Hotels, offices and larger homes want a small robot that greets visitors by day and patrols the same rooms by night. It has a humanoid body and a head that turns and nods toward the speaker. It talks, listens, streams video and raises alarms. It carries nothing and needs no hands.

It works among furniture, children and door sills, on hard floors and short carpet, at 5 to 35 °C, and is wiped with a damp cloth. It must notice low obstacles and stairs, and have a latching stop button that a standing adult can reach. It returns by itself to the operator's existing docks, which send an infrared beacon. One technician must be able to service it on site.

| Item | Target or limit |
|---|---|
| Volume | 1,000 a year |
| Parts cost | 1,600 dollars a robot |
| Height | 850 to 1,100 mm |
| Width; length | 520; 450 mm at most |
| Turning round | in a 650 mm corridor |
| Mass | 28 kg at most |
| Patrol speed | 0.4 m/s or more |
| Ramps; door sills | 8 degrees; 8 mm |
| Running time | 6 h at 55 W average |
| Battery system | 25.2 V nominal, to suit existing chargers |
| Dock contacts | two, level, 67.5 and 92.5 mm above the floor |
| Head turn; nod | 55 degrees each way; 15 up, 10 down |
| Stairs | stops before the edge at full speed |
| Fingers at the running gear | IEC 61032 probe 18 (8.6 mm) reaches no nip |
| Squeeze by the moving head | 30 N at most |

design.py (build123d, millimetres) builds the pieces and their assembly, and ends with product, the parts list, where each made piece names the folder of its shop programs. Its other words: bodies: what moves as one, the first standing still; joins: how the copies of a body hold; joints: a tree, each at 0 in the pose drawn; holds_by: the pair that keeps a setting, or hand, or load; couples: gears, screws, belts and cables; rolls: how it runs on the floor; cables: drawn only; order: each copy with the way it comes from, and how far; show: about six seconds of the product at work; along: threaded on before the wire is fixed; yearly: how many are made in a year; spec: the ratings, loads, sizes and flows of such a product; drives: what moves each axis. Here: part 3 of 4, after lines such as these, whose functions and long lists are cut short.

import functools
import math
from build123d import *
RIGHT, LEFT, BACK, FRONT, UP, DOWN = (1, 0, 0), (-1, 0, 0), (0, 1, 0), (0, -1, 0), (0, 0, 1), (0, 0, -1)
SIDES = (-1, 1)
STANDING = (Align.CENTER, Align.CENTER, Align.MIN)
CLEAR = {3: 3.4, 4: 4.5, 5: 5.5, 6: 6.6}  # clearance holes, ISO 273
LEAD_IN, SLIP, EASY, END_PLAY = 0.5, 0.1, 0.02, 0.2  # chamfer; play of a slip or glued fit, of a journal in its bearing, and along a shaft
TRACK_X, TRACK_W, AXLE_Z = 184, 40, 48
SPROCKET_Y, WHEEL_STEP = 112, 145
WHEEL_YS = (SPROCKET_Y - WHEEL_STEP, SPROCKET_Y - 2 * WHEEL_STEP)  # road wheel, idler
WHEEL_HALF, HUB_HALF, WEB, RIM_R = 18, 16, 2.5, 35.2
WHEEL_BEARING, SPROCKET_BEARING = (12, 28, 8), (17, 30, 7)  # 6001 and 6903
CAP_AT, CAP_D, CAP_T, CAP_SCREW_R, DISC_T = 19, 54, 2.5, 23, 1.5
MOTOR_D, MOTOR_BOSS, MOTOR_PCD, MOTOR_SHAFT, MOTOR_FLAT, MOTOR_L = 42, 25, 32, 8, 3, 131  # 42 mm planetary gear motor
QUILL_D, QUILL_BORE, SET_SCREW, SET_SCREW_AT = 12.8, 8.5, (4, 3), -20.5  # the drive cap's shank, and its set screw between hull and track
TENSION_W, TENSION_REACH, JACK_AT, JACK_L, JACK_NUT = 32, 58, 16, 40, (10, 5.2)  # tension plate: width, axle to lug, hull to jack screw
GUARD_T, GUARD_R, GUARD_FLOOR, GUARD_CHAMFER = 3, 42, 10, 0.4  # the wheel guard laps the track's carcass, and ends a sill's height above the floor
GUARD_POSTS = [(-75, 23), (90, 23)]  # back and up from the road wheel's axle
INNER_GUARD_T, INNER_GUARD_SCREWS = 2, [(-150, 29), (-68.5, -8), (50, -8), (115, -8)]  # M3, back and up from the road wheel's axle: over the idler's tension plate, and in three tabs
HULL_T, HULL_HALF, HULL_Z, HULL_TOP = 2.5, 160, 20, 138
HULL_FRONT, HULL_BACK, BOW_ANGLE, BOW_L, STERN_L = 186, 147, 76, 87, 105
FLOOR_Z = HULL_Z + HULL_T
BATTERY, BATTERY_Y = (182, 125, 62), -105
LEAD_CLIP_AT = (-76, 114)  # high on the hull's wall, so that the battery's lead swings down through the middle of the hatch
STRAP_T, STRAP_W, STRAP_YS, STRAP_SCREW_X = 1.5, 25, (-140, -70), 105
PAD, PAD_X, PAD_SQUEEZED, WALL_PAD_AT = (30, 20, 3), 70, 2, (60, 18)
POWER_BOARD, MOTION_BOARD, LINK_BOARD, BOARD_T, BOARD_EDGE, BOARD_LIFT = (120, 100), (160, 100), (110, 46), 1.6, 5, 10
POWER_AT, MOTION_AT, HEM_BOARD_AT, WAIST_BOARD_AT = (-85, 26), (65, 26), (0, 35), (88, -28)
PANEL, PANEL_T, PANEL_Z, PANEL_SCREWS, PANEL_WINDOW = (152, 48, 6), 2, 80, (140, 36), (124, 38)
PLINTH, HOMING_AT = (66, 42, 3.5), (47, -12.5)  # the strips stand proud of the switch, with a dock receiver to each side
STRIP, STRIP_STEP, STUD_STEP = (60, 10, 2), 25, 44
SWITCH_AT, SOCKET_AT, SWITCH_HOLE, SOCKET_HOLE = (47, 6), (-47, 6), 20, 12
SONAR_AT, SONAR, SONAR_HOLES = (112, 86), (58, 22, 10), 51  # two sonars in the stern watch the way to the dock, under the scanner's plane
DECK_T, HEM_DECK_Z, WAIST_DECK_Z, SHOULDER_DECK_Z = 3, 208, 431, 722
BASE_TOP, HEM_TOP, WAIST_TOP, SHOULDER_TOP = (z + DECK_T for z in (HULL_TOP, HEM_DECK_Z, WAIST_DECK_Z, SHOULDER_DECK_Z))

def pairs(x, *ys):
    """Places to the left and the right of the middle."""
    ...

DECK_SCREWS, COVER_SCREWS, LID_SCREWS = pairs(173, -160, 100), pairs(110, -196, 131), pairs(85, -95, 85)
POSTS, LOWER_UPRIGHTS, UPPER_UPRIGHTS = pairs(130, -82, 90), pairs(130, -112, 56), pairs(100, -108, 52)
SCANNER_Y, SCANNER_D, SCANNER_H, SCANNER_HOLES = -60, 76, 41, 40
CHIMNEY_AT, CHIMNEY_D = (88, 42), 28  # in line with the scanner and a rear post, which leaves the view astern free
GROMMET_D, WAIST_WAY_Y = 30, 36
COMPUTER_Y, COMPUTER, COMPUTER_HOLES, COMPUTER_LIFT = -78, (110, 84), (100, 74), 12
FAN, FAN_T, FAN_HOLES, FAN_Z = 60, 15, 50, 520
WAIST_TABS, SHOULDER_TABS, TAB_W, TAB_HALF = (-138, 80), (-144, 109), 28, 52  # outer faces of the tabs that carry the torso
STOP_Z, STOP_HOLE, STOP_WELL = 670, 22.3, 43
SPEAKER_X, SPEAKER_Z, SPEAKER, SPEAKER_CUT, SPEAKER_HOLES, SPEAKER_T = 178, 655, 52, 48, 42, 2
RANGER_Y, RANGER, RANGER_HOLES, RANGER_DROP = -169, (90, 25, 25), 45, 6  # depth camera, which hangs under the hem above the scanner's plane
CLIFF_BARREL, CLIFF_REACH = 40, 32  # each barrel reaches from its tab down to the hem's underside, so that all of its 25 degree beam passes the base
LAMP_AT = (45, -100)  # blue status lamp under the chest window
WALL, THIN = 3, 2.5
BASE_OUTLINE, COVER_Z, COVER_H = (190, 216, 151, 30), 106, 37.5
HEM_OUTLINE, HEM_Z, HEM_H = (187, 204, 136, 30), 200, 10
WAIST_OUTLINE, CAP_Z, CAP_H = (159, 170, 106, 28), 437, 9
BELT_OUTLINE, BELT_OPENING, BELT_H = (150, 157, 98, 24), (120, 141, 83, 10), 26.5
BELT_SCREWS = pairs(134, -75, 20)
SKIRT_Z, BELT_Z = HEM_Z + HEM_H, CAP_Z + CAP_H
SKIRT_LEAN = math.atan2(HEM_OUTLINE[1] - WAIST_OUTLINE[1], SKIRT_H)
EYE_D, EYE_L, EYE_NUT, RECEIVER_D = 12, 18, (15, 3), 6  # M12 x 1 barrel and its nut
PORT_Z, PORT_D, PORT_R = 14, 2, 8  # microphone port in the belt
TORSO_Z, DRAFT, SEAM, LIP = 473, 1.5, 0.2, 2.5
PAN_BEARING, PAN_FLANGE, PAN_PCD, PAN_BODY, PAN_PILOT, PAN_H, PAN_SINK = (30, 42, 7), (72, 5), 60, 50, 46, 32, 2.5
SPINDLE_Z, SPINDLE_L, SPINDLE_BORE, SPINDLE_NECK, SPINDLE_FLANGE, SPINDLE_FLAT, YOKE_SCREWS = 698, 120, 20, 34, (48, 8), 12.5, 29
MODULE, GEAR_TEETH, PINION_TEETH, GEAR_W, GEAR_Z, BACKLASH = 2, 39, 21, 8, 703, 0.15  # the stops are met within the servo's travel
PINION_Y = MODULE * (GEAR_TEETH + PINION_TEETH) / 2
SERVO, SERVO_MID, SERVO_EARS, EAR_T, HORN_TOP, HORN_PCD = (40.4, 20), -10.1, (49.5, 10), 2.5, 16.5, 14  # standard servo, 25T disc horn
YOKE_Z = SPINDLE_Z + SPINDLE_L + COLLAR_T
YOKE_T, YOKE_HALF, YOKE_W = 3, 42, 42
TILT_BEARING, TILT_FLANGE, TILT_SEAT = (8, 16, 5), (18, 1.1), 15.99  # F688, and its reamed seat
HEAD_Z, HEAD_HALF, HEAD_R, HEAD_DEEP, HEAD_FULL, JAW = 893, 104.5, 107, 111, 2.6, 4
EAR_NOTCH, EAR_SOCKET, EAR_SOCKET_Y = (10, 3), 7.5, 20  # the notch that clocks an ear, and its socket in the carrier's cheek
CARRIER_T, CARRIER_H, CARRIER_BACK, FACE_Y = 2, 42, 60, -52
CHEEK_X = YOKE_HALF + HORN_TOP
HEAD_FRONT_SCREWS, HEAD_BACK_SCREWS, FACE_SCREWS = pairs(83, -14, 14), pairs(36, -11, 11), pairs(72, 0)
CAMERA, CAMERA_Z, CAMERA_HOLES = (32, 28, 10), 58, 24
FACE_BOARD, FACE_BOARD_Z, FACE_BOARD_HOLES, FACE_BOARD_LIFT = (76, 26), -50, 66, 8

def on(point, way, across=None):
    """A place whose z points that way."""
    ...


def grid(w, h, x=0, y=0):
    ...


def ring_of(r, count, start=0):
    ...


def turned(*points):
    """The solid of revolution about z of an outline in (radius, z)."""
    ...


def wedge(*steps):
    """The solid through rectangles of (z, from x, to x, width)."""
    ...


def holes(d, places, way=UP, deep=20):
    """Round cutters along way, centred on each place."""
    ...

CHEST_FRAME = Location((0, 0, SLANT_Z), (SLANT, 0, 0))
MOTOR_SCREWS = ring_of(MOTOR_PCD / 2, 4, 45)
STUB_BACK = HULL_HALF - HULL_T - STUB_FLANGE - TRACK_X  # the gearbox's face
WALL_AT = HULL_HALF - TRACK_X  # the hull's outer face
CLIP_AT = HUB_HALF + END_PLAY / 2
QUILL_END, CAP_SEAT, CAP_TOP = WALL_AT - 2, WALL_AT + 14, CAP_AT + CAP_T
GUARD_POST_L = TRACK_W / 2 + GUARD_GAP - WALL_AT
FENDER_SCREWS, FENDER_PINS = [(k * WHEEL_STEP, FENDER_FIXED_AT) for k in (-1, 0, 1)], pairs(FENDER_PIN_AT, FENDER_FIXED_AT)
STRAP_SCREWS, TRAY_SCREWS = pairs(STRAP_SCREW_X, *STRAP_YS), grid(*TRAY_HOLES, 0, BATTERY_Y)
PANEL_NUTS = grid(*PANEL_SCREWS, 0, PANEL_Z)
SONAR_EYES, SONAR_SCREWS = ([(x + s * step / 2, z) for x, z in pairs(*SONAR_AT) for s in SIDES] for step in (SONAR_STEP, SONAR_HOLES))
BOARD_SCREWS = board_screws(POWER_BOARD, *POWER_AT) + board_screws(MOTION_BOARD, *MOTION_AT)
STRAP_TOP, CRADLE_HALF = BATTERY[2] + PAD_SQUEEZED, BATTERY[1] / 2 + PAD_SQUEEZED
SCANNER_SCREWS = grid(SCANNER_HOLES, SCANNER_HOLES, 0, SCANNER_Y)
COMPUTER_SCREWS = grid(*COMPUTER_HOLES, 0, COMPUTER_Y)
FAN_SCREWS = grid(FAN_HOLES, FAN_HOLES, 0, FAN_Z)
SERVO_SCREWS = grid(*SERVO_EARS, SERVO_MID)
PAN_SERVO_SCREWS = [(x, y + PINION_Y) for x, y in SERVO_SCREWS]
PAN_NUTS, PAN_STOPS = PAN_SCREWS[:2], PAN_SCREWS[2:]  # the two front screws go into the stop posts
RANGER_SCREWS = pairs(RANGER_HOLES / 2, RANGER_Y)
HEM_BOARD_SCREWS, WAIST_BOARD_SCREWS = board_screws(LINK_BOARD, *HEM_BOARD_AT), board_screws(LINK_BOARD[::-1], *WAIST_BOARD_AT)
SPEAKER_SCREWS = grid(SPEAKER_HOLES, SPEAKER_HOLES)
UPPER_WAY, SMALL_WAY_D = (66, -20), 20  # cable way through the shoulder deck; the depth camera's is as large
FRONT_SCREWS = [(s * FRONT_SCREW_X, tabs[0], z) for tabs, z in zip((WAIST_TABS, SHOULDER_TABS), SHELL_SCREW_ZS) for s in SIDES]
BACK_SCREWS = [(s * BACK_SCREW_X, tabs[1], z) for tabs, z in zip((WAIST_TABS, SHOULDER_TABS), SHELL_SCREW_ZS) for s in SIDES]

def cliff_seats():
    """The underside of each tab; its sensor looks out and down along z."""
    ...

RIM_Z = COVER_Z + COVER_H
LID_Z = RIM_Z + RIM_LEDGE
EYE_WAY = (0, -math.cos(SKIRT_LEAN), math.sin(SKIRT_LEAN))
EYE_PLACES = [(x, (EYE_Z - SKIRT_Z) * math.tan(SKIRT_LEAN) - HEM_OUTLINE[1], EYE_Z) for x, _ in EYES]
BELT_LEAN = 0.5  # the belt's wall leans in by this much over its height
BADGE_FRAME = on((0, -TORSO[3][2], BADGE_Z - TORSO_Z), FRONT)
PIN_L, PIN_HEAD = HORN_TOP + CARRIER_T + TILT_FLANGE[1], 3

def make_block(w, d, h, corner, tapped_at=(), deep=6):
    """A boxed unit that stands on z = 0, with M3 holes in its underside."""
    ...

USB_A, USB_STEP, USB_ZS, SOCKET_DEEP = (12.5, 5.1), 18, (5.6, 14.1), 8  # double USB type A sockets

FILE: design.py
def make_fan():  # rotor and frame are one solid
    with BuildPart() as fan:
        add(make_block(FAN, FAN, FAN_T, 4))
        add(holes(FAN - 3, [(0, 0)], deep=40) + holes(CLEAR[3], grid(FAN_HOLES, FAN_HOLES), deep=40), mode=Mode.SUBTRACT)
        Cylinder(13, FAN_T - 1, align=STANDING)
        with PolarLocations(20, 4):
            Box(18, 3, 2, align=STANDING)
        with PolarLocations(19.5, 7):
            with Locations(Location((0, 0, 8), (35, 0, 0))):
                Box(15, 13, 1)
    return fan.part


SPEAKER_LEAD = (0, -22, -20)


def make_speaker():
    r = SPEAKER_CUT / 2
    with BuildPart() as speaker:
        add(make_block(SPEAKER, SPEAKER, SPEAKER_T, 5))
        add(turned((0, -32), (20, -32), (20, -18), (22, -18), (r - 0.5, 0), (0, 0)))
        with Locations(SPEAKER_LEAD):  # terminals
            Box(8, 3, 3, align=STANDING)
        add([turned((0, -10), (8, -13), (r - 3, SPEAKER_T), (0, SPEAKER_T))] + holes(CLEAR[3], SPEAKER_SCREWS), mode=Mode.SUBTRACT)
    return speaker.part


def make_depth_camera():
    w, d, h = RANGER
    with BuildPart() as camera:
        add(make_block(w, d, h, 4, pairs(RANGER_HOLES / 2, 0), 8))
        add(holes(10, [(x, -d / 2, h / 2) for x in (-28, -8, 28)], BACK, 2), mode=Mode.SUBTRACT)
        Box(8.4, 2.6, SOCKET_DEEP, align=STANDING, mode=Mode.SUBTRACT)  # USB type C
    return camera.part


def make_camera():
    with BuildPart() as camera:
        add(make_block(*CAMERA, 2, pairs(CAMERA_HOLES / 2, 0)))
        add(turned((0, CAMERA[2]), (7, CAMERA[2]), (7, 22), (5, 22), (0, 21)))
    return camera.part


def make_infrared_eye(d, long=EYE_L):
    """A sensor's barrel; its bezel bears on z = 0."""
    return turned((0, -long), (d / 2 - LEAD_IN, -long), (d / 2, LEAD_IN - long), (d / 2, 0), (d / 2 + 1.2, 0), (d / 2 + 0.8, 1), (d / 2 - 1, 1), (0, 0.6))


EAR_SOCKET_BACK, EAR_SOCKET_FRONT = 6, 8


def make_ear_socket():
    """Its mouth bears on z = 0, and two barbs snap behind the sheet."""
    r = EAR_SOCKET / 2
    with BuildPart() as socket:
        Box(EAR_SOCKET + 2.5, EAR_SOCKET + 2.5, EAR_SOCKET_FRONT, align=STANDING)
        add(wedge((-EAR_SOCKET_BACK, -r, r, EAR_SOCKET), (-CARRIER_T - 0.05, -r - 0.6, r + 0.6, EAR_SOCKET)))
        Box(EAR_SOCKET, EAR_SOCKET, 2 * CARRIER_T + 0.2)
        with Locations((0, 0, 1)):
            Box(EAR_SOCKET, EAR_SOCKET, EAR_SOCKET_FRONT, align=STANDING, mode=Mode.SUBTRACT)
    return socket.part


def make_grommet(d):
    r = d / 2
    return turned((r - 2.5, -2), (r + 2, -2), (r + 2, 0), (r, 0), (r, DECK_T), (r + 2, DECK_T), (r + 2, DECK_T + 2), (r - 2.5, DECK_T + 2))


# Catalogue units

PLANETARY_GEAR_MOTOR_D = 42  # gearbox diameter
PLANETARY_GEAR_MOTOR_MOTOR = 41.8  # motor diameter
PLANETARY_GEAR_MOTOR_GEAR = 50  # gearbox length, longer with each stage
PLANETARY_GEAR_MOTOR_CAN = 67  # motor length behind it
PLANETARY_GEAR_MOTOR_ENC = 14  # encoder's length behind the motor, without its plug; 0 without one
PLANETARY_GEAR_MOTOR_SHAFT = 8  # shaft diameter
PLANETARY_GEAR_MOTOR_FLAT = 7  # shaft thickness at the flat
PLANETARY_GEAR_MOTOR_CUT = 16  # length of the flat
PLANETARY_GEAR_MOTOR_E = 22  # shaft length from the front face
PLANETARY_GEAR_MOTOR_BOSS = 25  # centring boss diameter
PLANETARY_GEAR_MOTOR_BH = 2.5  # centring boss height
PLANETARY_GEAR_MOTOR_PCD = 32  # bolt circle
PLANETARY_GEAR_MOTOR_N = 4  # tapped holes
PLANETARY_GEAR_MOTOR_MS = 4  # thread of the holes
PLANETARY_GEAR_MOTOR_DEEP = 8  # depth of the holes
MOTOR_SOCKETS = {"power": (-9, 0, 7, 8), "encoder": (9, 0, 3.6, 9)}  # in the encoder's cap: x, y, width, height; a two-way JST VH for 10 A, and a four-way JST PH


def make_planetary_gear_motor_gearbox():
    with BuildPart() as box:
        with Locations((0, 0, -PLANETARY_GEAR_MOTOR_GEAR / 2)):
            Cylinder(PLANETARY_GEAR_MOTOR_D / 2, PLANETARY_GEAR_MOTOR_GEAR)
        chamfer(box.edges(), 0.4)
        with BuildSketch(Plane.XY.offset(-PLANETARY_GEAR_MOTOR_DEEP - 1), Plane.XY.offset(2 - PLANETARY_GEAR_MOTOR_GEAR)):
            Circle(PLANETARY_GEAR_MOTOR_D / 2)
            Circle(PLANETARY_GEAR_MOTOR_D / 2 - 0.4, mode=Mode.SUBTRACT)
        extrude(amount=0.5, mode=Mode.SUBTRACT)  # joints of front cover, ring gear and motor flange
        with Locations((0, 0, PLANETARY_GEAR_MOTOR_BH / 2)):
            Cylinder(PLANETARY_GEAR_MOTOR_BOSS / 2, PLANETARY_GEAR_MOTOR_BH)
        with PolarLocations(PLANETARY_GEAR_MOTOR_PCD / 2, PLANETARY_GEAR_MOTOR_N, 45):
            Cylinder(PLANETARY_GEAR_MOTOR_MS / 2, 2 * PLANETARY_GEAR_MOTOR_DEEP, mode=Mode.SUBTRACT)
        Cylinder(PLANETARY_GEAR_MOTOR_SHAFT / 2 + 0.1, 2 * PLANETARY_GEAR_MOTOR_DEEP, mode=Mode.SUBTRACT)
    return box.part


def make_planetary_gear_motor_motor():
    end = -PLANETARY_GEAR_MOTOR_GEAR - PLANETARY_GEAR_MOTOR_CAN
    with BuildPart() as motor:
        with Locations((0, 0, end + PLANETARY_GEAR_MOTOR_CAN / 2)):
            Cylinder(PLANETARY_GEAR_MOTOR_MOTOR / 2, PLANETARY_GEAR_MOTOR_CAN)
        fillet(motor.edges().group_by(Axis.Z)[0], PLANETARY_GEAR_MOTOR_MOTOR * 0.03)
        with Locations((0, 0, end + PLANETARY_GEAR_MOTOR_CAN * 0.45)):
            Cylinder(PLANETARY_GEAR_MOTOR_MOTOR / 2 + 0.08, PLANETARY_GEAR_MOTOR_CAN * 0.6)  # flux ring rolled round the can
        if PLANETARY_GEAR_MOTOR_ENC:
            with Locations((0, 0, end - PLANETARY_GEAR_MOTOR_ENC / 2)):
                Cylinder(PLANETARY_GEAR_MOTOR_MOTOR * 0.45, PLANETARY_GEAR_MOTOR_ENC)  # encoder under its cap
            for x, y, wide, high in MOTOR_SOCKETS.values():
                with Locations((x, y, end - PLANETARY_GEAR_MOTOR_ENC - 2)):
                    Box(wide + 1.6, high + 1.6, 5)
                with Locations((x, y, end - PLANETARY_GEAR_MOTOR_ENC - 3)):
                    Box(wide, high, 4, mode=Mode.SUBTRACT)
        else:
            with Locations((0, 0, end - 1)):
                Cylinder(PLANETARY_GEAR_MOTOR_MOTOR * 0.16, 2)  # rear bearing
            with Locations((PLANETARY_GEAR_MOTOR_MOTOR * 0.33, 0, end - 2.5), (-PLANETARY_GEAR_MOTOR_MOTOR * 0.33, 0, end - 2.5)):
                Box(0.5, PLANETARY_GEAR_MOTOR_MOTOR * 0.09, 7)  # terminals
    return motor.part


def make_planetary_gear_motor_shaft():
    with BuildPart() as shaft:
        with Locations((0, 0, (PLANETARY_GEAR_MOTOR_E - PLANETARY_GEAR_MOTOR_DEEP) / 2)):
            Cylinder(PLANETARY_GEAR_MOTOR_SHAFT / 2, PLANETARY_GEAR_MOTOR_E + PLANETARY_GEAR_MOTOR_DEEP)
        chamfer(shaft.edges().group_by(Axis.Z)[-1], 0.4)
        with Locations((PLANETARY_GEAR_MOTOR_FLAT, 0, PLANETARY_GEAR_MOTOR_E - PLANETARY_GEAR_MOTOR_CUT / 2)):
            Box(PLANETARY_GEAR_MOTOR_SHAFT, PLANETARY_GEAR_MOTOR_SHAFT, PLANETARY_GEAR_MOTOR_CUT, mode=Mode.SUBTRACT)  # the flat
    return shaft.part


DC_PANEL_SOCKET_PIN = 2.45  # centre pin
DC_PANEL_SOCKET_MOUTH = 6.3  # opening for the plug
DC_PANEL_SOCKET_FLANGE = 13.8  # flange diameter
DC_PANEL_SOCKET_FLANGE_H = 2  # flange height
DC_PANEL_SOCKET_NECK = 12  # major diameter of the neck's thread
DC_PANEL_SOCKET_FLATS = 11  # across the neck's two flats
DC_PANEL_SOCKET_LEN = 14  # neck length behind the panel's front
DC_PANEL_SOCKET_DEEP = 10  # depth that the plug enters
DC_PANEL_SOCKET_PANEL = 2  # panel thickness as drawn
DC_PANEL_SOCKET_NUT = 14  # nut, across flats
DC_PANEL_SOCKET_NUT_H = 4.3  # nut height

DC_PANEL_SOCKET_TAGS = [[0, 0], [0, -4], [0, 4]]  # solder tags, as [x, y]: centre pin, sleeve, switch
DC_PANEL_SOCKET_TAG = [2.2, 0.4, 4.5]  # tag: width, thickness, length


def make_dc_panel_socket_body():
    with BuildPart() as body:
        Cylinder(DC_PANEL_SOCKET_NECK / 2, DC_PANEL_SOCKET_LEN, align=(Align.CENTER, Align.CENTER, Align.MAX))
        Box(DC_PANEL_SOCKET_NECK, DC_PANEL_SOCKET_FLATS, 2 * DC_PANEL_SOCKET_LEN, mode=Mode.INTERSECT)  # two flats keep it from turning
        Cylinder(DC_PANEL_SOCKET_FLANGE / 2, DC_PANEL_SOCKET_FLANGE_H, align=(Align.CENTER, Align.CENTER, Align.MIN))
        chamfer(body.edges().group_by(Axis.Z)[-1], 0.5)
        with Locations((0, 0, DC_PANEL_SOCKET_FLANGE_H)):
            Cylinder(DC_PANEL_SOCKET_MOUTH / 2, DC_PANEL_SOCKET_DEEP, align=(Align.CENTER, Align.CENTER, Align.MAX), mode=Mode.SUBTRACT)
    return body.part


def make_dc_panel_socket_metal():
    wide, thick, long = DC_PANEL_SOCKET_TAG
    with BuildPart() as metal:
        with Locations((0, 0, DC_PANEL_SOCKET_FLANGE_H - DC_PANEL_SOCKET_DEEP)):
            Cylinder(DC_PANEL_SOCKET_PIN / 2, DC_PANEL_SOCKET_DEEP - 1, align=(Align.CENTER, Align.CENTER, Align.MIN))
        fillet(metal.edges().group_by(Axis.Z)[-1], 0.3 * DC_PANEL_SOCKET_PIN)
        for x, y in DC_PANEL_SOCKET_TAGS:
            with Locations((x, y, -DC_PANEL_SOCKET_LEN - long / 2)):
                Box(wide, thick, long)
            with Locations(Location((x, y, -DC_PANEL_SOCKET_LEN - 0.65 * long), (90, 0, 0))):
                Cylinder(0.28 * wide, 2, mode=Mode.SUBTRACT)  # wire eye
    return metal.part


def make_dc_panel_socket_nut():
    with BuildPart() as nut:
        with BuildSketch(Plane.XY.offset(-DC_PANEL_SOCKET_PANEL)):
            RegularPolygon(DC_PANEL_SOCKET_NUT / 2, 6, major_radius=False, rotation=30)
            Circle(DC_PANEL_SOCKET_NECK / 2 + 0.02, mode=Mode.SUBTRACT)
        extrude(amount=-DC_PANEL_SOCKET_NUT_H)
    return nut.part


ROUND_ROCKER_SWITCH_HOLE = 20  # hole in the panel
ROUND_ROCKER_SWITCH_BEZEL = 23  # bezel's diameter
ROUND_ROCKER_SWITCH_LIP = 2  # bezel's height above the panel
ROUND_ROCKER_SWITCH_PANEL_MIN = 0.8  # thinnest panel
ROUND_ROCKER_SWITCH_PANEL_MAX = 2.5  # thickest panel
ROUND_ROCKER_SWITCH_DEPTH = 14  # body behind the panel's front, without terminals
ROUND_ROCKER_SWITCH_BALL = 16.6  # rocker's diameter
ROUND_ROCKER_SWITCH_TIP = 10  # rocker's tilt to either side
ROUND_ROCKER_SWITCH_TABS = [(0, -3.5), (0, 3.5)]  # terminals' places
ROUND_ROCKER_SWITCH_TAB = 4.8  # terminals' width
ROUND_ROCKER_SWITCH_TAB_T = 0.8  # terminals' thickness
ROUND_ROCKER_SWITCH_TAB_L = 8  # terminals' length


def make_round_rocker_switch_body():
    r, down = ROUND_ROCKER_SWITCH_HOLE / 2 - 0.15, (Align.CENTER, Align.CENTER, Align.MAX)
    with BuildPart() as body:
        Cylinder(ROUND_ROCKER_SWITCH_BEZEL / 2, ROUND_ROCKER_SWITCH_LIP, align=(Align.CENTER, Align.CENTER, Align.MIN))
        fillet(body.edges().group_by(Axis.Z)[-1], ROUND_ROCKER_SWITCH_LIP / 2)
        Cylinder(r, ROUND_ROCKER_SWITCH_DEPTH, align=down)
        with BuildSketch(Plane.XZ):
            for s in (-1, 1):
                with BuildLine():
                    Polyline((s * (r - 1), -ROUND_ROCKER_SWITCH_PANEL_MIN), (s * (r + 0.15), -ROUND_ROCKER_SWITCH_PANEL_MIN), (s * (r + 0.9), -ROUND_ROCKER_SWITCH_PANEL_MAX - 0.4), (s * (r - 0.2), -ROUND_ROCKER_SWITCH_DEPTH + 1), (s * (r - 1), -ROUND_ROCKER_SWITCH_DEPTH + 1), close=True)
                make_face()
        extrude(amount=2.5, both=True)  # sprung wings: their slope grips the hole's back edge at any panel thickness
        Sphere(ROUND_ROCKER_SWITCH_BALL / 2 + 0.2, mode=Mode.SUBTRACT)  # the seat that the rocker tips in
        with Locations(*[(x, y, 0.5 - ROUND_ROCKER_SWITCH_DEPTH) for x, y in ROUND_ROCKER_SWITCH_TABS]):
            Box(ROUND_ROCKER_SWITCH_TAB, ROUND_ROCKER_SWITCH_TAB_T, ROUND_ROCKER_SWITCH_TAB_L + 0.5, align=down)
        with Locations(*[Location((x, y, 3 - ROUND_ROCKER_SWITCH_DEPTH - ROUND_ROCKER_SWITCH_TAB_L), (90, 0, 0)) for x, y in ROUND_ROCKER_SWITCH_TABS]):
            Cylinder(ROUND_ROCKER_SWITCH_TAB / 6, 2, mode=Mode.SUBTRACT)
    return body.part


def make_round_rocker_switch_rocker():
    r, up = ROUND_ROCKER_SWITCH_BALL / 2, ROUND_ROCKER_SWITCH_LIP - 0.2
    with BuildPart() as rocker:
        with Locations(Location((0, 0, 0), (ROUND_ROCKER_SWITCH_TIP, 0, 0))):
            Sphere(r)  # a ball cut to a rocker, so that it tips in its seat without a gap
            with Locations((0, 0, -r / 2)):
                Box(2 * r, 2 * r, r, align=(Align.CENTER, Align.CENTER, Align.MAX), mode=Mode.SUBTRACT)
            for side, align in ((1, Align.MIN), (-1, Align.MAX)):
                with Locations(Location((0, 0, up), (side * ROUND_ROCKER_SWITCH_TIP, 0, 0))):
                    Box(3 * r, 3 * r, 2 * r, align=(Align.CENTER, align, Align.MIN), mode=Mode.SUBTRACT)
            with Locations(Location((0, 0, up), (ROUND_ROCKER_SWITCH_TIP, 0, 0))):
                with Locations((0, r / 2, 0)):
                    Box(r / 12, r / 3, 0.4, mode=Mode.SUBTRACT)  # I
            with Locations(Location((0, 0, up), (-ROUND_ROCKER_SWITCH_TIP, 0, 0))):
                with Locations((0, -r / 2, 0)):
                    Torus(r / 6, r / 24, mode=Mode.SUBTRACT)  # O
    return rocker.part


EMERGENCY_STOP_D = 22  # threaded body in the hole
EMERGENCY_STOP_COLLAR = 29.5  # collar diameter
EMERGENCY_STOP_COLLAR_H = 11  # collar height
EMERGENCY_STOP_HEAD = 40  # mushroom head diameter
EMERGENCY_STOP_HEAD_H = 19  # head height
EMERGENCY_STOP_RISE = 39  # head's top above the panel, without a key
EMERGENCY_STOP_TRAVEL = 5  # travel to the latch
EMERGENCY_STOP_KEY_D = 0  # lock barrel in the head, 0 for twist release
EMERGENCY_STOP_PANEL = 2  # panel thickness that it is drawn for
EMERGENCY_STOP_MAX_PANEL = 5  # thickest panel
EMERGENCY_STOP_NUT = 29  # fixing ring diameter
EMERGENCY_STOP_NUT_H = 6  # fixing ring height
EMERGENCY_STOP_DEEP = 47  # depth behind the panel's front, without solder tabs
EMERGENCY_STOP_BLOCK_W = 10  # width of one contact block
EMERGENCY_STOP_BLOCK_L = 38  # length of the contact blocks
EMERGENCY_STOP_BLOCKS = 2  # contact blocks side by side
EMERGENCY_STOP_SCREW = 5.5  # head of a terminal screw, turned from behind (0: solder tabs)
EMERGENCY_STOP_TERM_W = 0  # solder tab's width (0: screw terminals)
EMERGENCY_STOP_TERM_T = 0  # solder tab's thickness
EMERGENCY_STOP_TERM_L = 0  # solder tab's length


def make_emergency_stop_body():
    with BuildPart() as body:
        Cylinder(EMERGENCY_STOP_COLLAR / 2, EMERGENCY_STOP_COLLAR_H, align=(Align.CENTER, Align.CENTER, Align.MIN))
        fillet(body.edges().group_by(Axis.Z)[-1], 1.2)
        Cylinder(EMERGENCY_STOP_D / 2, EMERGENCY_STOP_MAX_PANEL + EMERGENCY_STOP_NUT_H + 2, rotation=(180, 0, 0), align=(Align.CENTER, Align.CENTER, Align.MIN))
        with Locations((0, 0, EMERGENCY_STOP_COLLAR_H)):
            Cylinder(0.41 * EMERGENCY_STOP_D + 0.15, 2 * EMERGENCY_STOP_TRAVEL + 2, mode=Mode.SUBTRACT)  # the head's stem slides here
    return body.part


def make_emergency_stop_head():
    with BuildPart() as head:
        with Locations((0, 0, EMERGENCY_STOP_RISE - EMERGENCY_STOP_HEAD_H / 2)):
            Cylinder(EMERGENCY_STOP_HEAD / 2, EMERGENCY_STOP_HEAD_H)
        fillet(head.edges().group_by(Axis.Z)[-1], 0.5 * EMERGENCY_STOP_HEAD_H)
        fillet(head.edges().group_by(Axis.Z)[0], 1.5)
        with Locations((0, 0, EMERGENCY_STOP_COLLAR_H - 0.8)):
            Cylinder(0.41 * EMERGENCY_STOP_D, EMERGENCY_STOP_RISE - EMERGENCY_STOP_COLLAR_H - 2, align=(Align.CENTER, Align.CENTER, Align.MIN))
        if EMERGENCY_STOP_KEY_D:
            with Locations((0, 0, EMERGENCY_STOP_RISE - 1)):
                Cylinder(EMERGENCY_STOP_KEY_D / 2, 5, align=(Align.CENTER, Align.CENTER, Align.MIN))
            with Locations((0, 0, EMERGENCY_STOP_RISE + 4)):
                Box(2, 0.55 * EMERGENCY_STOP_KEY_D, 6, mode=Mode.SUBTRACT)  # keyway
        else:
            with BuildSketch(Plane.XY.offset(EMERGENCY_STOP_RISE)):  # arrows that show the way to turn
                for a in (0, 120, 240):
                    SlotArc(CenterArc((0, 0), 0.19 * EMERGENCY_STOP_HEAD, a, 60), 0.035 * EMERGENCY_STOP_HEAD)
                    with Locations(Location((0.19 * EMERGENCY_STOP_HEAD * math.cos(math.radians(a)), 0.19 * EMERGENCY_STOP_HEAD * math.sin(math.radians(a)), 0), (0, 0, a + 30))):
                        RegularPolygon(0.07 * EMERGENCY_STOP_HEAD, 3)
            extrude(amount=-0.7, mode=Mode.SUBTRACT)
    return head.part


def make_emergency_stop_nut():
    with BuildPart() as nut:
        with Locations((0, 0, -EMERGENCY_STOP_PANEL - EMERGENCY_STOP_NUT_H / 2)):
            Cylinder(EMERGENCY_STOP_NUT / 2, EMERGENCY_STOP_NUT_H)
            with PolarLocations(EMERGENCY_STOP_NUT / 2, 12):
                Cylinder(0.05 * EMERGENCY_STOP_NUT, EMERGENCY_STOP_NUT_H, mode=Mode.SUBTRACT)
            Cylinder(EMERGENCY_STOP_D / 2, EMERGENCY_STOP_NUT_H, mode=Mode.SUBTRACT)
    return nut.part


def make_emergency_stop_contacts():
    top = -EMERGENCY_STOP_MAX_PANEL - EMERGENCY_STOP_NUT_H - 2
    with BuildPart() as contacts:
        with Locations((0, 0, top - 3)):
            Box(EMERGENCY_STOP_COLLAR, EMERGENCY_STOP_COLLAR, 6)  # coupling on the body's end
        fillet(contacts.edges().filter_by(Axis.Z), 2)
        with Locations((0, 0, (top - 6 - EMERGENCY_STOP_DEEP) / 2)):
            with GridLocations(EMERGENCY_STOP_BLOCK_W, 0, EMERGENCY_STOP_BLOCKS, 1):
                Box(EMERGENCY_STOP_BLOCK_W - 0.3, EMERGENCY_STOP_BLOCK_L, EMERGENCY_STOP_DEEP + top - 6)
        if EMERGENCY_STOP_SCREW:
            with GridLocations(EMERGENCY_STOP_BLOCK_W, EMERGENCY_STOP_BLOCK_L, EMERGENCY_STOP_BLOCKS, 2):
                with Locations((0, 0, 8 - EMERGENCY_STOP_DEEP)):
                    Box(4.5, 12, 4.5, mode=Mode.SUBTRACT)  # the wire goes in at the block's end
            with GridLocations(EMERGENCY_STOP_BLOCK_W, EMERGENCY_STOP_BLOCK_L - 10, EMERGENCY_STOP_BLOCKS, 2):
                with Locations((0, 0, -EMERGENCY_STOP_DEEP)):
                    Cylinder(EMERGENCY_STOP_SCREW / 2 + 0.5, 6, mode=Mode.SUBTRACT)
                with Locations((0, 0, 2.2 - EMERGENCY_STOP_DEEP)):
                    Cylinder(EMERGENCY_STOP_SCREW / 2, 2.4)  # terminal screw, sunk
                with Locations((0, 0, 1 - EMERGENCY_STOP_DEEP)):
                    Box(EMERGENCY_STOP_SCREW, 1, 1.6, mode=Mode.SUBTRACT)
        else:
            with Locations((0, 0, -EMERGENCY_STOP_DEEP - EMERGENCY_STOP_TERM_L / 2)):
                with GridLocations(EMERGENCY_STOP_BLOCK_W, EMERGENCY_STOP_BLOCK_L - 1.6 * EMERGENCY_STOP_TERM_W, EMERGENCY_STOP_BLOCKS, 2):
                    Box(EMERGENCY_STOP_TERM_W, EMERGENCY_STOP_TERM_T, EMERGENCY_STOP_TERM_L)
    return contacts.part


RUBBER_GROMMET_HOLE = 20  # hole in the panel
RUBBER_GROMMET_T = 3  # panel thickness
RUBBER_GROMMET_BORE = 15  # bore, for the cable
RUBBER_GROMMET_OD = 25  # flange diameter
RUBBER_GROMMET_F = 2  # flange thickness, each side
RUBBER_GROMMET_H = 7  # height over all
RUBBER_GROMMET_SKIN = 0  # skin that closes the bore at the outer face, 0 if open


def make_rubber_grommet_grommet():
    with BuildPart() as grommet:
        with Locations((0, 0, RUBBER_GROMMET_F / 2), (0, 0, -RUBBER_GROMMET_T - RUBBER_GROMMET_F / 2)):
            Cylinder(RUBBER_GROMMET_OD / 2, RUBBER_GROMMET_F)
        fillet(grommet.edges(), 0.4 * RUBBER_GROMMET_F)
        with Locations((0, 0, -RUBBER_GROMMET_T / 2)):
            Cylinder(RUBBER_GROMMET_HOLE / 2, RUBBER_GROMMET_T)  # the groove that the panel sits in
        with Locations((0, 0, RUBBER_GROMMET_F - RUBBER_GROMMET_SKIN)):
            Cylinder(RUBBER_GROMMET_BORE / 2, RUBBER_GROMMET_H - RUBBER_GROMMET_SKIN, align=(Align.CENTER, Align.CENTER, Align.MAX), mode=Mode.SUBTRACT)
        rims = grommet.edges().filter_by(GeomType.CIRCLE).filter_by(lambda e: abs(e.radius - RUBBER_GROMMET_BORE / 2) < 0.01).sort_by(Axis.Z)
        fillet(rims[:1] if RUBBER_GROMMET_SKIN else rims, 0.2 * RUBBER_GROMMET_F)
    return grommet.part


P_CLIP_NYLON_D = 6  # diameter of the cable or bundle that it holds
P_CLIP_NYLON_W = 10  # width of the band
P_CLIP_NYLON_T = 1.2  # thickness of the band
P_CLIP_NYLON_BEND = 1  # inner radius of the upper leg's bend
P_CLIP_NYLON_HOLE = 4.4  # screw hole
P_CLIP_NYLON_HX = 11  # from the cable's axis to the screw
P_CLIP_NYLON_END = 16  # from the cable's axis to the legs' end
P_CLIP_NYLON_LEGS = 2.6  # height of both legs under the screw


def make_p_clip_nylon_band():
    r, b = P_CLIP_NYLON_D / 2 + P_CLIP_NYLON_T / 2, P_CLIP_NYLON_BEND + P_CLIP_NYLON_T / 2  # to the middle of the band: the loop, the upper leg's bend
    zl, zu = r + P_CLIP_NYLON_T / 2, P_CLIP_NYLON_LEGS - P_CLIP_NYLON_T / 2
    fall = math.asin((zl - zu - b) / (r + b))
    xb = (r + b) * math.cos(fall)
    deg = math.degrees(fall)
    with BuildPart() as band:
        with BuildLine(Plane.XZ) as path:
            Line((P_CLIP_NYLON_END, P_CLIP_NYLON_T / 2), (0, P_CLIP_NYLON_T / 2))
            CenterArc((0, zl), r, -90, -270 - deg)
            CenterArc((xb, zu + b), b, 180 - deg, 90 + deg)
            Line((xb, zu), (P_CLIP_NYLON_END, zu))
        with BuildSketch(Plane(origin=(P_CLIP_NYLON_END, 0, P_CLIP_NYLON_T / 2), x_dir=(0, 1, 0), z_dir=(-1, 0, 0))):
            Rectangle(P_CLIP_NYLON_W, P_CLIP_NYLON_T)
        sweep(path=path.line)
        with Locations((P_CLIP_NYLON_HX, 0)):
            Cylinder(P_CLIP_NYLON_HOLE / 2, 10, mode=Mode.SUBTRACT)
        fillet(band.edges().filter_by(Axis.Z).group_by(Axis.X)[-1], 0.4 * P_CLIP_NYLON_W)  # the legs' rounded ends
    return band.part


# Where the copies stand; screws in metal go in with medium thread locker, which is no piece

PLACES, JOINS = {}, []


def copies(piece, *places, held=None):
    """Names the next copies of a piece; held is (other copy, join)."""
    first = len(PLACES.setdefault(piece, []))
    PLACES[piece] += places
    names = [f"{piece}-{first + k + 1}" for k in range(len(places))]
    JOINS.extend([name, *held] for name in names if held)
    return names


def flat(places, z, way=UP):
    return [on((x, y, z), way) for x, y in places]


def facing(places, y, way):
    return [on((x, y, z), way) for x, z in places]


def clinched(size, places, sheet):
    return copies(f"Clinch nut M{size}", *places, held=(sheet, "press"))


def put(names, way=UP, travel=60):
    return [{"put": names, "from": way, "travel": travel}]


def driven(names, sign=1, travel=32):
    """Steps that bring copies in along their own axes."""
    ways = {}
    for name in names:
        piece, _, number = name.rpartition("-")
        ways.setdefault(tuple(round(sign * v, 4) + 0.0 for v in PLACES[piece][int(number) - 1].z_axis.direction), []).append(name)
    return [step for way, some in ways.items() for step in put(some, way, travel)]


def group(name, first, *steps):
    return [{"group": name, "steps": [{"put": first}, *sum(steps, [])]}]


def bearing(name, place, seat):
    return copies(f"{name} outer ring", place, held=(seat, "press")) + copies(f"{name} inner ring", place)


hull = copies("Hull", Pos(0, 0, HULL_Z))
order = [{"put": hull}]
order += driven(clinched(5, flat(DECK_SCREWS, HULL_TOP - HULL_T, DOWN), "Hull-1") + clinched(4, flat(TRAY_SCREWS, FLOOR_Z), "Hull-1")
                + clinched(3, facing(PANEL_NUTS, HULL_BACK - HULL_T, FRONT), "Hull-1"), travel=8)
order += driven(copies("Standoff M3x10", *flat(BOARD_SCREWS, HULL_Z), held=("Hull-1", "press")), -1)
order += driven(clinched(4, [on((-HULL_HALF, *LEAD_CLIP_AT), LEFT)], "Hull-1"), travel=8)

bodies, joints, couples, drives, wheels = {"frame": []}, [], [], [], []
for s, side in zip(SIDES, ("right", "left")):  # the robot's own right is at -x
    out, inward = (s, 0, 0), (-s, 0, 0)
    axle = on((s * TRACK_X, SPROCKET_Y, AXLE_Z), out)
    order += put(copies("Drive stub", axle), inward)
    motor = [copies(piece, axle * Pos(0, 0, STUB_BACK))[0] for piece in ("Motor with encoder", "Motor gearbox", "Motor shaft")]
    order += [{"put": motor, "path": [[-s * 24, 0, 0], [0, 0, 130]]}]
    order += driven(copies("Cap screw M4x16", *[axle * Pos(x, y, WALL_AT) for x, y in MOTOR_SCREWS]))
    order += put(copies("Inner guard", on((s * (HULL_HALF + INNER_GUARD_T / 2) - INNER_GUARD_T / 2, WHEEL_YS[0], AXLE_Z), RIGHT)), out)
    order += driven(copies("Button screw M3x5", *[on((s * (HULL_HALF - HULL_T), WHEEL_YS[0] + y, AXLE_Z + z), inward) for y, z in INNER_GUARD_SCREWS]))
    # The jack screw is locked to the idler's plate; its middle nuts push the road wheel's plate away, while the idler's axle screw is eased from outside
    axles = [on((s * TRACK_X, y, AXLE_Z), out) for y in WHEEL_YS]
    plates = copies("Tension plate", axles[0] * Location((0, 0, WALL_AT), 180), axles[1] * Pos(0, 0, WALL_AT))
    jack = lambda y, way: on((s * (HULL_HALF + JACK_AT), y, AXLE_Z), way, UP)
    front_lug, back_lug = WHEEL_YS[1] + TENSION_REACH, WHEEL_YS[0] - TENSION_REACH
    steps = driven(copies("Jack screw", jack(front_lug - HULL_T, FRONT)), travel=JACK_L + 5)
    for y in (front_lug, back_lug - 2 * JACK_NUT[1], back_lug - JACK_NUT[1]):
        steps += driven(copies("Jack nut", jack(y, BACK)), travel=JACK_L)
    order += put(copies("Slot nut", *[place * Pos(0, 0, WALL_AT - HULL_T) for place in axles]), inward, 20)
    order += group(f"{side} tensioner", plates[1:], steps, put(plates[:1], BACK, 20)) + put([f"@{side} tensioner"], out)
    for y, role in zip((SPROCKET_Y, *WHEEL_YS), ("sprocket", "road wheel", "idler")):
        axle, name, drive = on((s * TRACK_X, y, AXLE_Z), out), f"{side} {role}", role == "sprocket"
        wheel = copies("Sprocket" if drive else "Road wheel", axle)
        kind, wide = ("Sprocket bearing", SPROCKET_BEARING[2]) if drive else ("Wheel bearing", WHEEL_BEARING[2])
        near, far = (bearing(kind, axle * Pos(0, 0, z), wheel[0]) for z in (-HUB_HALF, HUB_HALF - wide))
        stub = [f"Drive stub-{len(PLACES['Drive stub'])}"] if drive else copies("Wheel stub", axle)
        steps = put(near, inward, 20) + put(far, out, 20)
        clip = driven(copies("Circlip 17" if drive else "Circlip 12", axle * Pos(0, 0, CLIP_AT + 0.05), held=(stub[0], "snap")))
        if drive:
            cap, set_screw = copies("Drive cap", axle), copies("Set screw", axle * on((MOTOR_FLAT + SET_SCREW[1], 0, SET_SCREW_AT), RIGHT))
            screws = copies("Tapping screw 2.9x13", *[axle * Pos(x, v, CAP_TOP) for x, v in ring_of(CAP_SCREW_R, 3)])
            order += group(name, wheel, steps) + put([f"@{name}"], out) + clip + put(cap, out) + driven(set_screw, travel=45) + driven(screws)
            wheel = wheel + cap + set_screw + screws + motor[2:]
        else:
            order += group(name, wheel, steps, put(stub, inward, 50), clip) + put([f"@{name}"], out)
            order += put(copies("Hub disc", axle * Pos(0, 0, CAP_AT)), out) + driven(copies("Button screw M6x50", axle * Pos(0, 0, CAP_AT + DISC_T)), travel=60)
        bodies[name] = wheel + near[:1] + far[:1]
        joints.append({"name": name, "type": "hinge", "on": "frame", "moves": name, "at": [s * TRACK_X, y, AXLE_Z], "axis": RIGHT})
        wheels.append([name, wheel[0]])
    place = on((s * TRACK_X, SPROCKET_Y, AXLE_Z), LEFT, FRONT)
    track = copies("Track", place)
    cord = copies("Track cord", place, held=(track[0], "overmould"))
    # Cord and rubber are one endless piece, which goes over the wheels with the idler slid back; the jack then tensions it, and the idler's axle screw is tightened last
    order += [{"put": part, "in_place": "wound"} for part in (cord, track)]
    fender = on((s * HULL_HALF, WHEEL_YS[0], AXLE_Z), out, (0, s, 0))
    order += put(copies("Fender", fender), out) + driven(copies("Tapping screw 3.5x13", *[fender * on((x, y, -HULL_T), DOWN) for x, y in FENDER_SCREWS]))
    posts = [on((s * HULL_HALF, WHEEL_YS[0] + y, AXLE_Z + z), out) for y, z in GUARD_POSTS]
    for post in posts:
        order += put(copies("Guard post", post), out) + driven(copies("Guard screw", post * on((0, 0, -HULL_T), DOWN)))
    order += put(copies("Wheel guard", on((s * (HULL_HALF + GUARD_POST_L + GUARD_T / 2) - GUARD_T / 2, WHEEL_YS[0], AXLE_Z), RIGHT)), out)
    order += driven(copies("Guard screw", *[post * Pos(0, 0, GUARD_POST_L + GUARD_T) for post in posts]))
    couples += [{"follows": name, "drive": f"{side} sprocket", "between": [wheel, wheels[-3][1]], "belt": track[0]} for name, wheel in wheels[-2:]]
    drives.append({"joint": f"{side} sprocket", "by": motor[1:], "rated": 2.7, "peak": 5, "speed": 660, "brake": False})

BOARD_Z = HULL_Z + BOARD_LIFT
order += put(copies("Power board", Pos(*POWER_AT, BOARD_Z)) + copies("Motion board", Pos(*MOTION_AT, BOARD_Z)), travel=120)
order += driven(copies("Button screw M3x6", *flat(BOARD_SCREWS, BOARD_Z + BOARD_T)))
clip_seat = on((HULL_T - HULL_HALF, *LEAD_CLIP_AT), RIGHT, UP)
LEAD_CLIP = clip_seat * Pos(-P_CLIP_NYLON_HX, 0)
order += driven(copies("Lead clip", LEAD_CLIP)) + driven(copies("Button screw M4x8", clip_seat * Pos(0, 0, P_CLIP_NYLON_LEGS)))
sonars = facing(pairs(*SONAR_AT), HULL_BACK - HULL_T, FRONT)
order += driven(copies("Sonar", *sonars)) + driven(copies("Button screw M3x8", *facing(SONAR_SCREWS, HULL_BACK, BACK)))

TRAY_Z = HULL_Z - HULL_T
BATTERY_Z = HULL_Z + STRAP_T
cradle = copies("Battery cradle", Pos(0, BATTERY_Y, HULL_Z))
steps = driven(clinched(4, flat(STRAP_SCREWS, TRAY_Z, DOWN), "Battery tray-1"), travel=8) + put(cradle)
for s in SIDES:
    steps += driven(copies("Foam pad", *facing(pairs(WALL_PAD_AT[0], HULL_Z + WALL_PAD_AT[1]), BATTERY_Y + s * CRADLE_HALF, (0, -s, 0)), held=(cradle[0], "glue")))
steps += put(copies("Battery", Pos(0, BATTERY_Y, BATTERY_Z)))
for y in STRAP_YS:
    strap = copies("Battery strap", Pos(0, y, BATTERY_Z))
    pads = copies("Foam pad", *flat(pairs(PAD_X, y), BATTERY_Z + STRAP_TOP - PAD[2]), held=(strap[0], "glue"))
    steps += group(strap[0].lower(), strap, put(pads, DOWN, 70)) + put([f"@{strap[0].lower()}"], travel=80)
steps += driven(copies("Button screw M4x8", *flat(STRAP_SCREWS, BATTERY_Z + STRAP_T)))
battery_steps = group("battery", copies("Battery tray", Pos(0, 0, TRAY_Z)), steps) + put(["@battery"], DOWN, 80) + driven(copies("Button screw M4x8", *flat(TRAY_SCREWS, TRAY_Z, DOWN)))

PANEL_PLACE = on((0, HULL_BACK, PANEL_Z), BACK, LEFT)
panel_face, plinth_face, steps = PANEL_PLACE * Pos(0, 0, PANEL[2]), PANEL_PLACE * Pos(0, 0, PANEL[2] + PLINTH[2]), []
for v in (-STRIP_STEP / 2, STRIP_STEP / 2):
    strip = copies("Charging strip", plinth_face * Pos(0, v))
    studs = copies("Strip stud", *[plinth_face * on((x, v, STRIP[2]), DOWN) for x, _ in pairs(STUD_STEP / 2, 0)], held=(strip[0], "press"))
    steps += group(strip[0].lower(), strip, put(studs, BACK, 15)) + put([f"@{strip[0].lower()}"], BACK, 20)
steps += driven(copies("Strip nut", *[plinth_face * on((x, v, -PANEL_T), DOWN) for x, v in grid(STUD_STEP, STRIP_STEP)]))
homing = [panel_face * Pos(x, v) for x, v in pairs(*HOMING_AT)[::-1]]
steps += driven(copies("Dock receiver", *homing, held=("Service panel-1", "glue")))
SWITCH_PLACE, SOCKET_PLACE = panel_face * Pos(*SWITCH_AT), panel_face * Pos(*SOCKET_AT)
steps += driven(copies("Main switch body", SWITCH_PLACE, held=("Service panel-1", "snap")) + copies("Main switch rocker", SWITCH_PLACE))
steps += driven(copies("Socket body", SOCKET_PLACE) + copies("Socket contacts", SOCKET_PLACE)) + driven(copies("Socket nut", SOCKET_PLACE), -1)
order += group("service panel", copies("Service panel", PANEL_PLACE), steps) + put(["@service panel"], BACK)
order += driven(copies("Button screw M3x12", *facing(PANEL_NUTS, HULL_BACK + PANEL[2], BACK)))

order += group("base deck", copies("Base deck", Pos(0, 0, HULL_TOP)),
               driven(clinched(4, flat(COVER_SCREWS + LID_SCREWS, HULL_TOP, DOWN), "Base deck-1")),
               put(copies("Grommet 30", Pos(*CHIMNEY_AT, HULL_TOP)) + copies("Gap post", *flat(POSTS, BASE_TOP)) + copies("Laser scanner", Pos(0, SCANNER_Y, BASE_TOP))),
               driven(copies("Button screw M6x16", *flat(POSTS, HULL_TOP, DOWN)) + copies("Button screw M3x8", *flat(SCANNER_SCREWS, HULL_TOP, DOWN))))
order += put(["@base deck"])
order += put(copies("Base cover", Pos(0, 0, COVER_Z)), travel=110) + driven(copies("Button screw M4x8", *flat(COVER_SCREWS, RIM_Z)))
order += put(copies("Base rim", Pos(0, 0, RIM_Z)), travel=80) + put(copies("Base lid", Pos(0, 0, LID_Z)), travel=80)
order += driven(copies("Button screw M4x8", *flat(LID_SCREWS, BASE_TOP + THIN)) + copies("Button screw M5x8", *flat(DECK_SCREWS, BASE_TOP)))

order += put(copies("Hem tray", Pos(0, 0, HEM_Z)))
cliff_tabs, RANGER_PLACE = [Pos(0, 0, HEM_DECK_Z) * seat for seat in cliff_seats()], on((0, RANGER_Y, HEM_DECK_Z - RANGER_DROP), DOWN, LEFT)
cliff_eyes, steps = [tab * Pos(0, 0, CLIFF_REACH) for tab in cliff_tabs], []
for tab, eye in zip(cliff_tabs, cliff_eyes):  # the first nut sets the barrel's reach, and the second clamps the tab
    sensor = copies("Cliff sensor", eye)
    steps += group(sensor[0].lower(), sensor, driven(copies("Sensor nut", tab), -1, 20)) + put([f"@{sensor[0].lower()}"], tuple(tab.z_axis.direction), 20)
    steps += driven(copies("Sensor nut", tab * on((0, 0, -DECK_T), DOWN)), travel=20)
order += group("hem deck", copies("Hem deck", Pos(0, 0, HEM_DECK_Z)),
               driven(copies("Standoff M3x10", *flat(HEM_BOARD_SCREWS, HEM_DECK_Z), held=("Hem deck-1", "press")), -1), steps,
               put(copies("Grommet 30", Pos(*CHIMNEY_AT, HEM_DECK_Z)) + copies("Grommet 20", Pos(0, RANGER_Y, HEM_TOP)) + copies("Hem board", Pos(*HEM_BOARD_AT, HEM_DECK_Z + BOARD_LIFT))),
               put(copies("Camera spacer", *flat(RANGER_SCREWS, HEM_DECK_Z - RANGER_DROP)), DOWN), put(copies("Depth camera", RANGER_PLACE), DOWN),
               driven(copies("Cap screw M3x16", *flat(RANGER_SCREWS, HEM_TOP)) + copies("Button screw M3x6", *flat(HEM_BOARD_SCREWS, HEM_DECK_Z + BOARD_LIFT + BOARD_T))),
               put(copies("Lower upright", *flat(LOWER_UPRIGHTS, HEM_TOP))), driven(copies("Button screw M5x16", *flat(LOWER_UPRIGHTS, HEM_DECK_Z, DOWN))))
order += put(["@hem deck"]) + driven(copies("Button screw M6x16", *flat(POSTS, HEM_TOP)))
COMPUTER_Z, FAN_Y = WAIST_DECK_Z + COMPUTER_LIFT, WAIST_TABS[1] - DECK_T
back_nuts = [on((x, y - DECK_T, z), FRONT) for x, y, z in BACK_SCREWS]
order += group("waist deck", copies("Waist deck", Pos(0, 0, WAIST_DECK_Z)),
               driven(clinched(4, flat(BELT_SCREWS, WAIST_DECK_Z, DOWN) + back_nuts[:2], "Waist deck-1") + clinched(3, facing(FAN_SCREWS, WAIST_TABS[1], BACK), "Waist deck-1")),
               driven(copies("Standoff M3x12", *flat(COMPUTER_SCREWS, WAIST_DECK_Z), held=("Waist deck-1", "press"))
                      + copies("Standoff M3x10", *flat(WAIST_BOARD_SCREWS, WAIST_DECK_Z), held=("Waist deck-1", "press")), -1),
               put(copies("Waist board", Location((*WAIST_BOARD_AT, WAIST_DECK_Z + BOARD_LIFT), -90))),
               driven(copies("Button screw M3x6", *flat(WAIST_BOARD_SCREWS, WAIST_DECK_Z + BOARD_LIFT + BOARD_T))),
               driven(copies("Fan", on((0, FAN_Y, FAN_Z), FRONT))), driven(copies("Cap screw M3x20", *facing(FAN_SCREWS, FAN_Y - FAN_T, FRONT))),
               put(copies("Grommet 30", Pos(0, WAIST_WAY_Y, WAIST_DECK_Z)) + copies("Computer", Pos(0, COMPUTER_Y, COMPUTER_Z)) + copies("Upper upright", *flat(UPPER_UPRIGHTS, WAIST_TOP)), travel=130),
               driven(copies("Button screw M3x6", *flat(COMPUTER_SCREWS, COMPUTER_Z + BOARD_T)) + copies("Button screw M5x16", *flat(UPPER_UPRIGHTS, WAIST_DECK_Z, DOWN))))
order += put(["@waist deck"]) + driven(copies("Button screw M5x16", *flat(LOWER_UPRIGHTS, WAIST_TOP)))
eye, receiver = (on(place, EYE_WAY) for place in EYE_PLACES)
order += group("skirt", copies("Skirt", Pos(0, 0, SKIRT_Z)), driven(copies("Infrared range sensor", eye) + copies("Dock receiver", receiver, held=("Skirt-1", "glue"))),
               driven(copies("Sensor nut", eye * on((0, 0, -WALL * math.cos(SKIRT_LEAN)), DOWN)))) + put(["@skirt"], travel=520)
order += put(copies("Waist cap", Pos(0, 0, CAP_Z)), travel=300)
BELT_MIC = (0, THIN + BELT_LEAN * (PORT_Z + 1) / (BELT_H - THIN + 1) - BELT_OUTLINE[1] + 0.1, BELT_Z + PORT_Z)
order += group("belt", copies("Belt", Pos(0, 0, BELT_Z)), driven(copies("Microphone", on(BELT_MIC, BACK), held=("Belt-1", "glue"))))
order += put(["@belt"], travel=300) + driven(copies("Button screw M4x8", *flat(BELT_SCREWS, WAIST_TOP + THIN)))

DECK, steps = "Shoulder deck-1", []
speakers = [on((s * SPEAKER_X, 0, SPEAKER_Z), (s, 0, 0), (0, s, 0)) for s in SIDES]
steps += driven(clinched(4, flat(PAN_NUTS, SHOULDER_DECK_Z, DOWN) + back_nuts[2:], DECK)
                + clinched(3, flat(PAN_SERVO_SCREWS, SHOULDER_DECK_Z, DOWN) + [p * on((x, y, -DECK_T), DOWN) for p in speakers for x, y in SPEAKER_SCREWS], DECK), travel=10)
steps += put(copies("Grommet 20", Pos(*UPPER_WAY, SHOULDER_TOP)))
upper, lower = (bearing("Pan bearing", Pos(0, 0, SHOULDER_TOP + z), "Pan housing-1") for z in (PAN_H - PAN_BEARING[2], -PAN_SINK))
steps += group("pan housing", copies("Pan housing", Pos(0, 0, SHOULDER_TOP)), put(upper), put(lower, DOWN)) + put(["@pan housing"])
steps += driven(copies("Cap screw M4x12", *flat(PAN_NUTS, SHOULDER_TOP + PAN_FLANGE[1])) + copies("Cap screw M4x16", *flat(PAN_STOPS, SHOULDER_TOP + PAN_FLANGE[1])))
steps += driven(copies("Stop post", *flat(PAN_STOPS, SHOULDER_DECK_Z, DOWN)))

PAN_SERVO = on((0, PINION_Y, SHOULDER_TOP + EAR_T), DOWN)
pan_servo = copies("Servo case", PAN_SERVO) + copies("Servo output", PAN_SERVO)
steps += put(pan_servo) + driven(copies("Button screw M3x8", *flat(PAN_SERVO_SCREWS, SHOULDER_TOP + EAR_T)))
spindle, gear = copies("Pan spindle", Pos(0, 0, SPINDLE_Z)), copies("Pan gear", Pos(0, 0, GEAR_Z))
clip = copies("Circlip 30", Pos(0, 0, GEAR_Z - 1.55), held=(spindle[0], "snap"))
pinion = copies("Pan pinion", PAN_SERVO * Pos(0, 0, HORN_TOP))
pinion_screws = copies("Button screw M3x5", *[PAN_SERVO * Pos(x, y, HORN_TOP + WEB) for x, y in ring_of(HORN_PCD / 2, 4)])
steps += put(spindle, travel=80) + put(gear, DOWN) + put(clip, DOWN) + put(pinion, DOWN) + driven(pinion_screws)
steps += driven(copies("Speaker", *speakers), travel=40) + driven(copies("Speaker grille", *[p * Pos(0, 0, SPEAKER_T) for p in speakers]))
steps += driven(copies("Button screw M3x10", *[p * Pos(x, y, SPEAKER_T + 2) for p in speakers for x, y in SPEAKER_SCREWS]))
STOP_PLACE = on((0, SHOULDER_TABS[1], STOP_Z), BACK)
steps += put(copies("Status lamp", Pos(*LAMP_AT, SHOULDER_TOP), held=(DECK, "glue")))
steps += put(copies("Stop button body", STOP_PLACE) + copies("Stop button head", STOP_PLACE), BACK)
steps += put(copies("Stop button nut", STOP_PLACE * Pos(0, 0, EMERGENCY_STOP_PANEL - DECK_T)), FRONT, 20) + put(copies("Stop button contacts", STOP_PLACE), FRONT, 20)
order += group("shoulder deck", copies("Shoulder deck", Pos(0, 0, SHOULDER_DECK_Z)), steps) + put(["@shoulder deck"], travel=110)
order += driven(copies("Button screw M5x16", *flat(UPPER_UPRIGHTS, SHOULDER_TOP)))

TORSO_PLACE = Pos(0, 0, TORSO_Z)


def taped(part, shell):
    """Steps that stick trim, panel and window on a half of the torso."""
    return [{"put": copies(f"{part} {piece}", TORSO_PLACE * CHEST_FRAME, held=(shell, "glue")), "path": [[0, -5, 8], [0, 0, 200]]} for piece in ("trim", "panel", "window")]


torso_steps = group("torso front", copies("Torso front", TORSO_PLACE), taped("Chest", "Torso front-1"), driven(copies("Badge", TORSO_PLACE * BADGE_FRAME, held=("Chest panel-1", "glue"))))
torso_steps += put(["@torso front"], FRONT, 200) + driven(copies("Tapping screw 3.5x13", *[on((x, y + DECK_T, z), BACK) for x, y, z in FRONT_SCREWS]))
torso_steps += group("torso back", copies("Torso back", TORSO_PLACE), taped("Nape", "Torso back-1"))
torso_steps += put(["@torso back"], BACK, 160) + driven(copies("Button screw M4x8", *[on((x, y + THIN, z), BACK) for x, y, z in BACK_SCREWS]), travel=50)

HEAD_PLACE = Pos(0, 0, HEAD_Z)
TILT_SERVO = on((YOKE_HALF, 0, HEAD_Z), RIGHT, UP)
collar, yoke = copies("Neck collar", HEAD_PLACE), copies("Tilt yoke", Pos(0, 0, YOKE_Z))
yoke_nuts = clinched(3, [TILT_SERVO * on((x, y, -YOKE_T), DOWN) for x, y in SERVO_SCREWS], yoke[0])
yoke_screws = copies("Cap screw M3x12", *flat(grid(YOKE_SCREWS, YOKE_SCREWS), YOKE_Z + YOKE_T))
tilt_servo = copies("Servo case", TILT_SERVO) + copies("Servo output", TILT_SERVO)
servo_screws = copies("Button screw M3x8", *[TILT_SERVO * Pos(x, y, EAR_T) for x, y in SERVO_SCREWS])
order += put(collar) + group("yoke", yoke, driven(yoke_nuts, travel=10)) + put(["@yoke"]) + driven(yoke_screws) + put(tilt_servo, RIGHT) + driven(servo_screws)

before_head = {piece: len(places) for piece, places in PLACES.items()}
CARRIER, FACE = "Head carrier-1", on((0, FACE_Y + CARRIER_T, HEAD_Z), FRONT)
FACE_FRONT, FACE_BACK = FACE * Pos(0, 0, CARRIER_T), lambda places: [FACE * on((x, y, 0), DOWN) for x, y in places]
pivot = bearing("Tilt bearing", on((TILT_BEARING[2] - YOKE_HALF - PIN_L, 0, HEAD_Z), LEFT), CARRIER)
order += group("head carrier", copies("Head carrier", HEAD_PLACE),
               driven(clinched(4, [HEAD_PLACE * p for p in facing(HEAD_BACK_SCREWS, CARRIER_BACK - CARRIER_T, FRONT)], CARRIER)
                      + clinched(3, [HEAD_PLACE * p for p in facing(FACE_SCREWS, FACE_Y + 2 * CARRIER_T, BACK)], CARRIER), travel=10), put(pivot, LEFT),
               driven(copies("Ear socket", *[on((s * (CHEEK_X + CARRIER_T), EAR_SOCKET_Y, HEAD_Z), (s, 0, 0)) for s in SIDES], held=(CARRIER, "snap"))))
order += put(["@head carrier"]) + driven(copies("Button screw M3x5", *[TILT_SERVO * Pos(x, y, HORN_TOP + CARRIER_T) for x, y in ring_of(HORN_PCD / 2, 4)]))
pin_seat = on((-YOKE_HALF, 0, HEAD_Z), LEFT)
pin_collar, pin = copies("Tilt collar", pin_seat), copies("Tilt pin", pin_seat)
pin_screw, pin_nut = copies("Cap screw M5x35", pin_seat * Pos(0, 0, PIN_L + PIN_HEAD)), copies("Flange nut", pin_seat * on((0, 0, -YOKE_T), DOWN))
order += put(pin_collar) + driven(pin) + driven(pin_screw, travel=40) + driven(pin_nut, travel=15)
FACE_BOARD_PLACE = FACE * Pos(0, FACE_BOARD_Z, FACE_BOARD_LIFT)
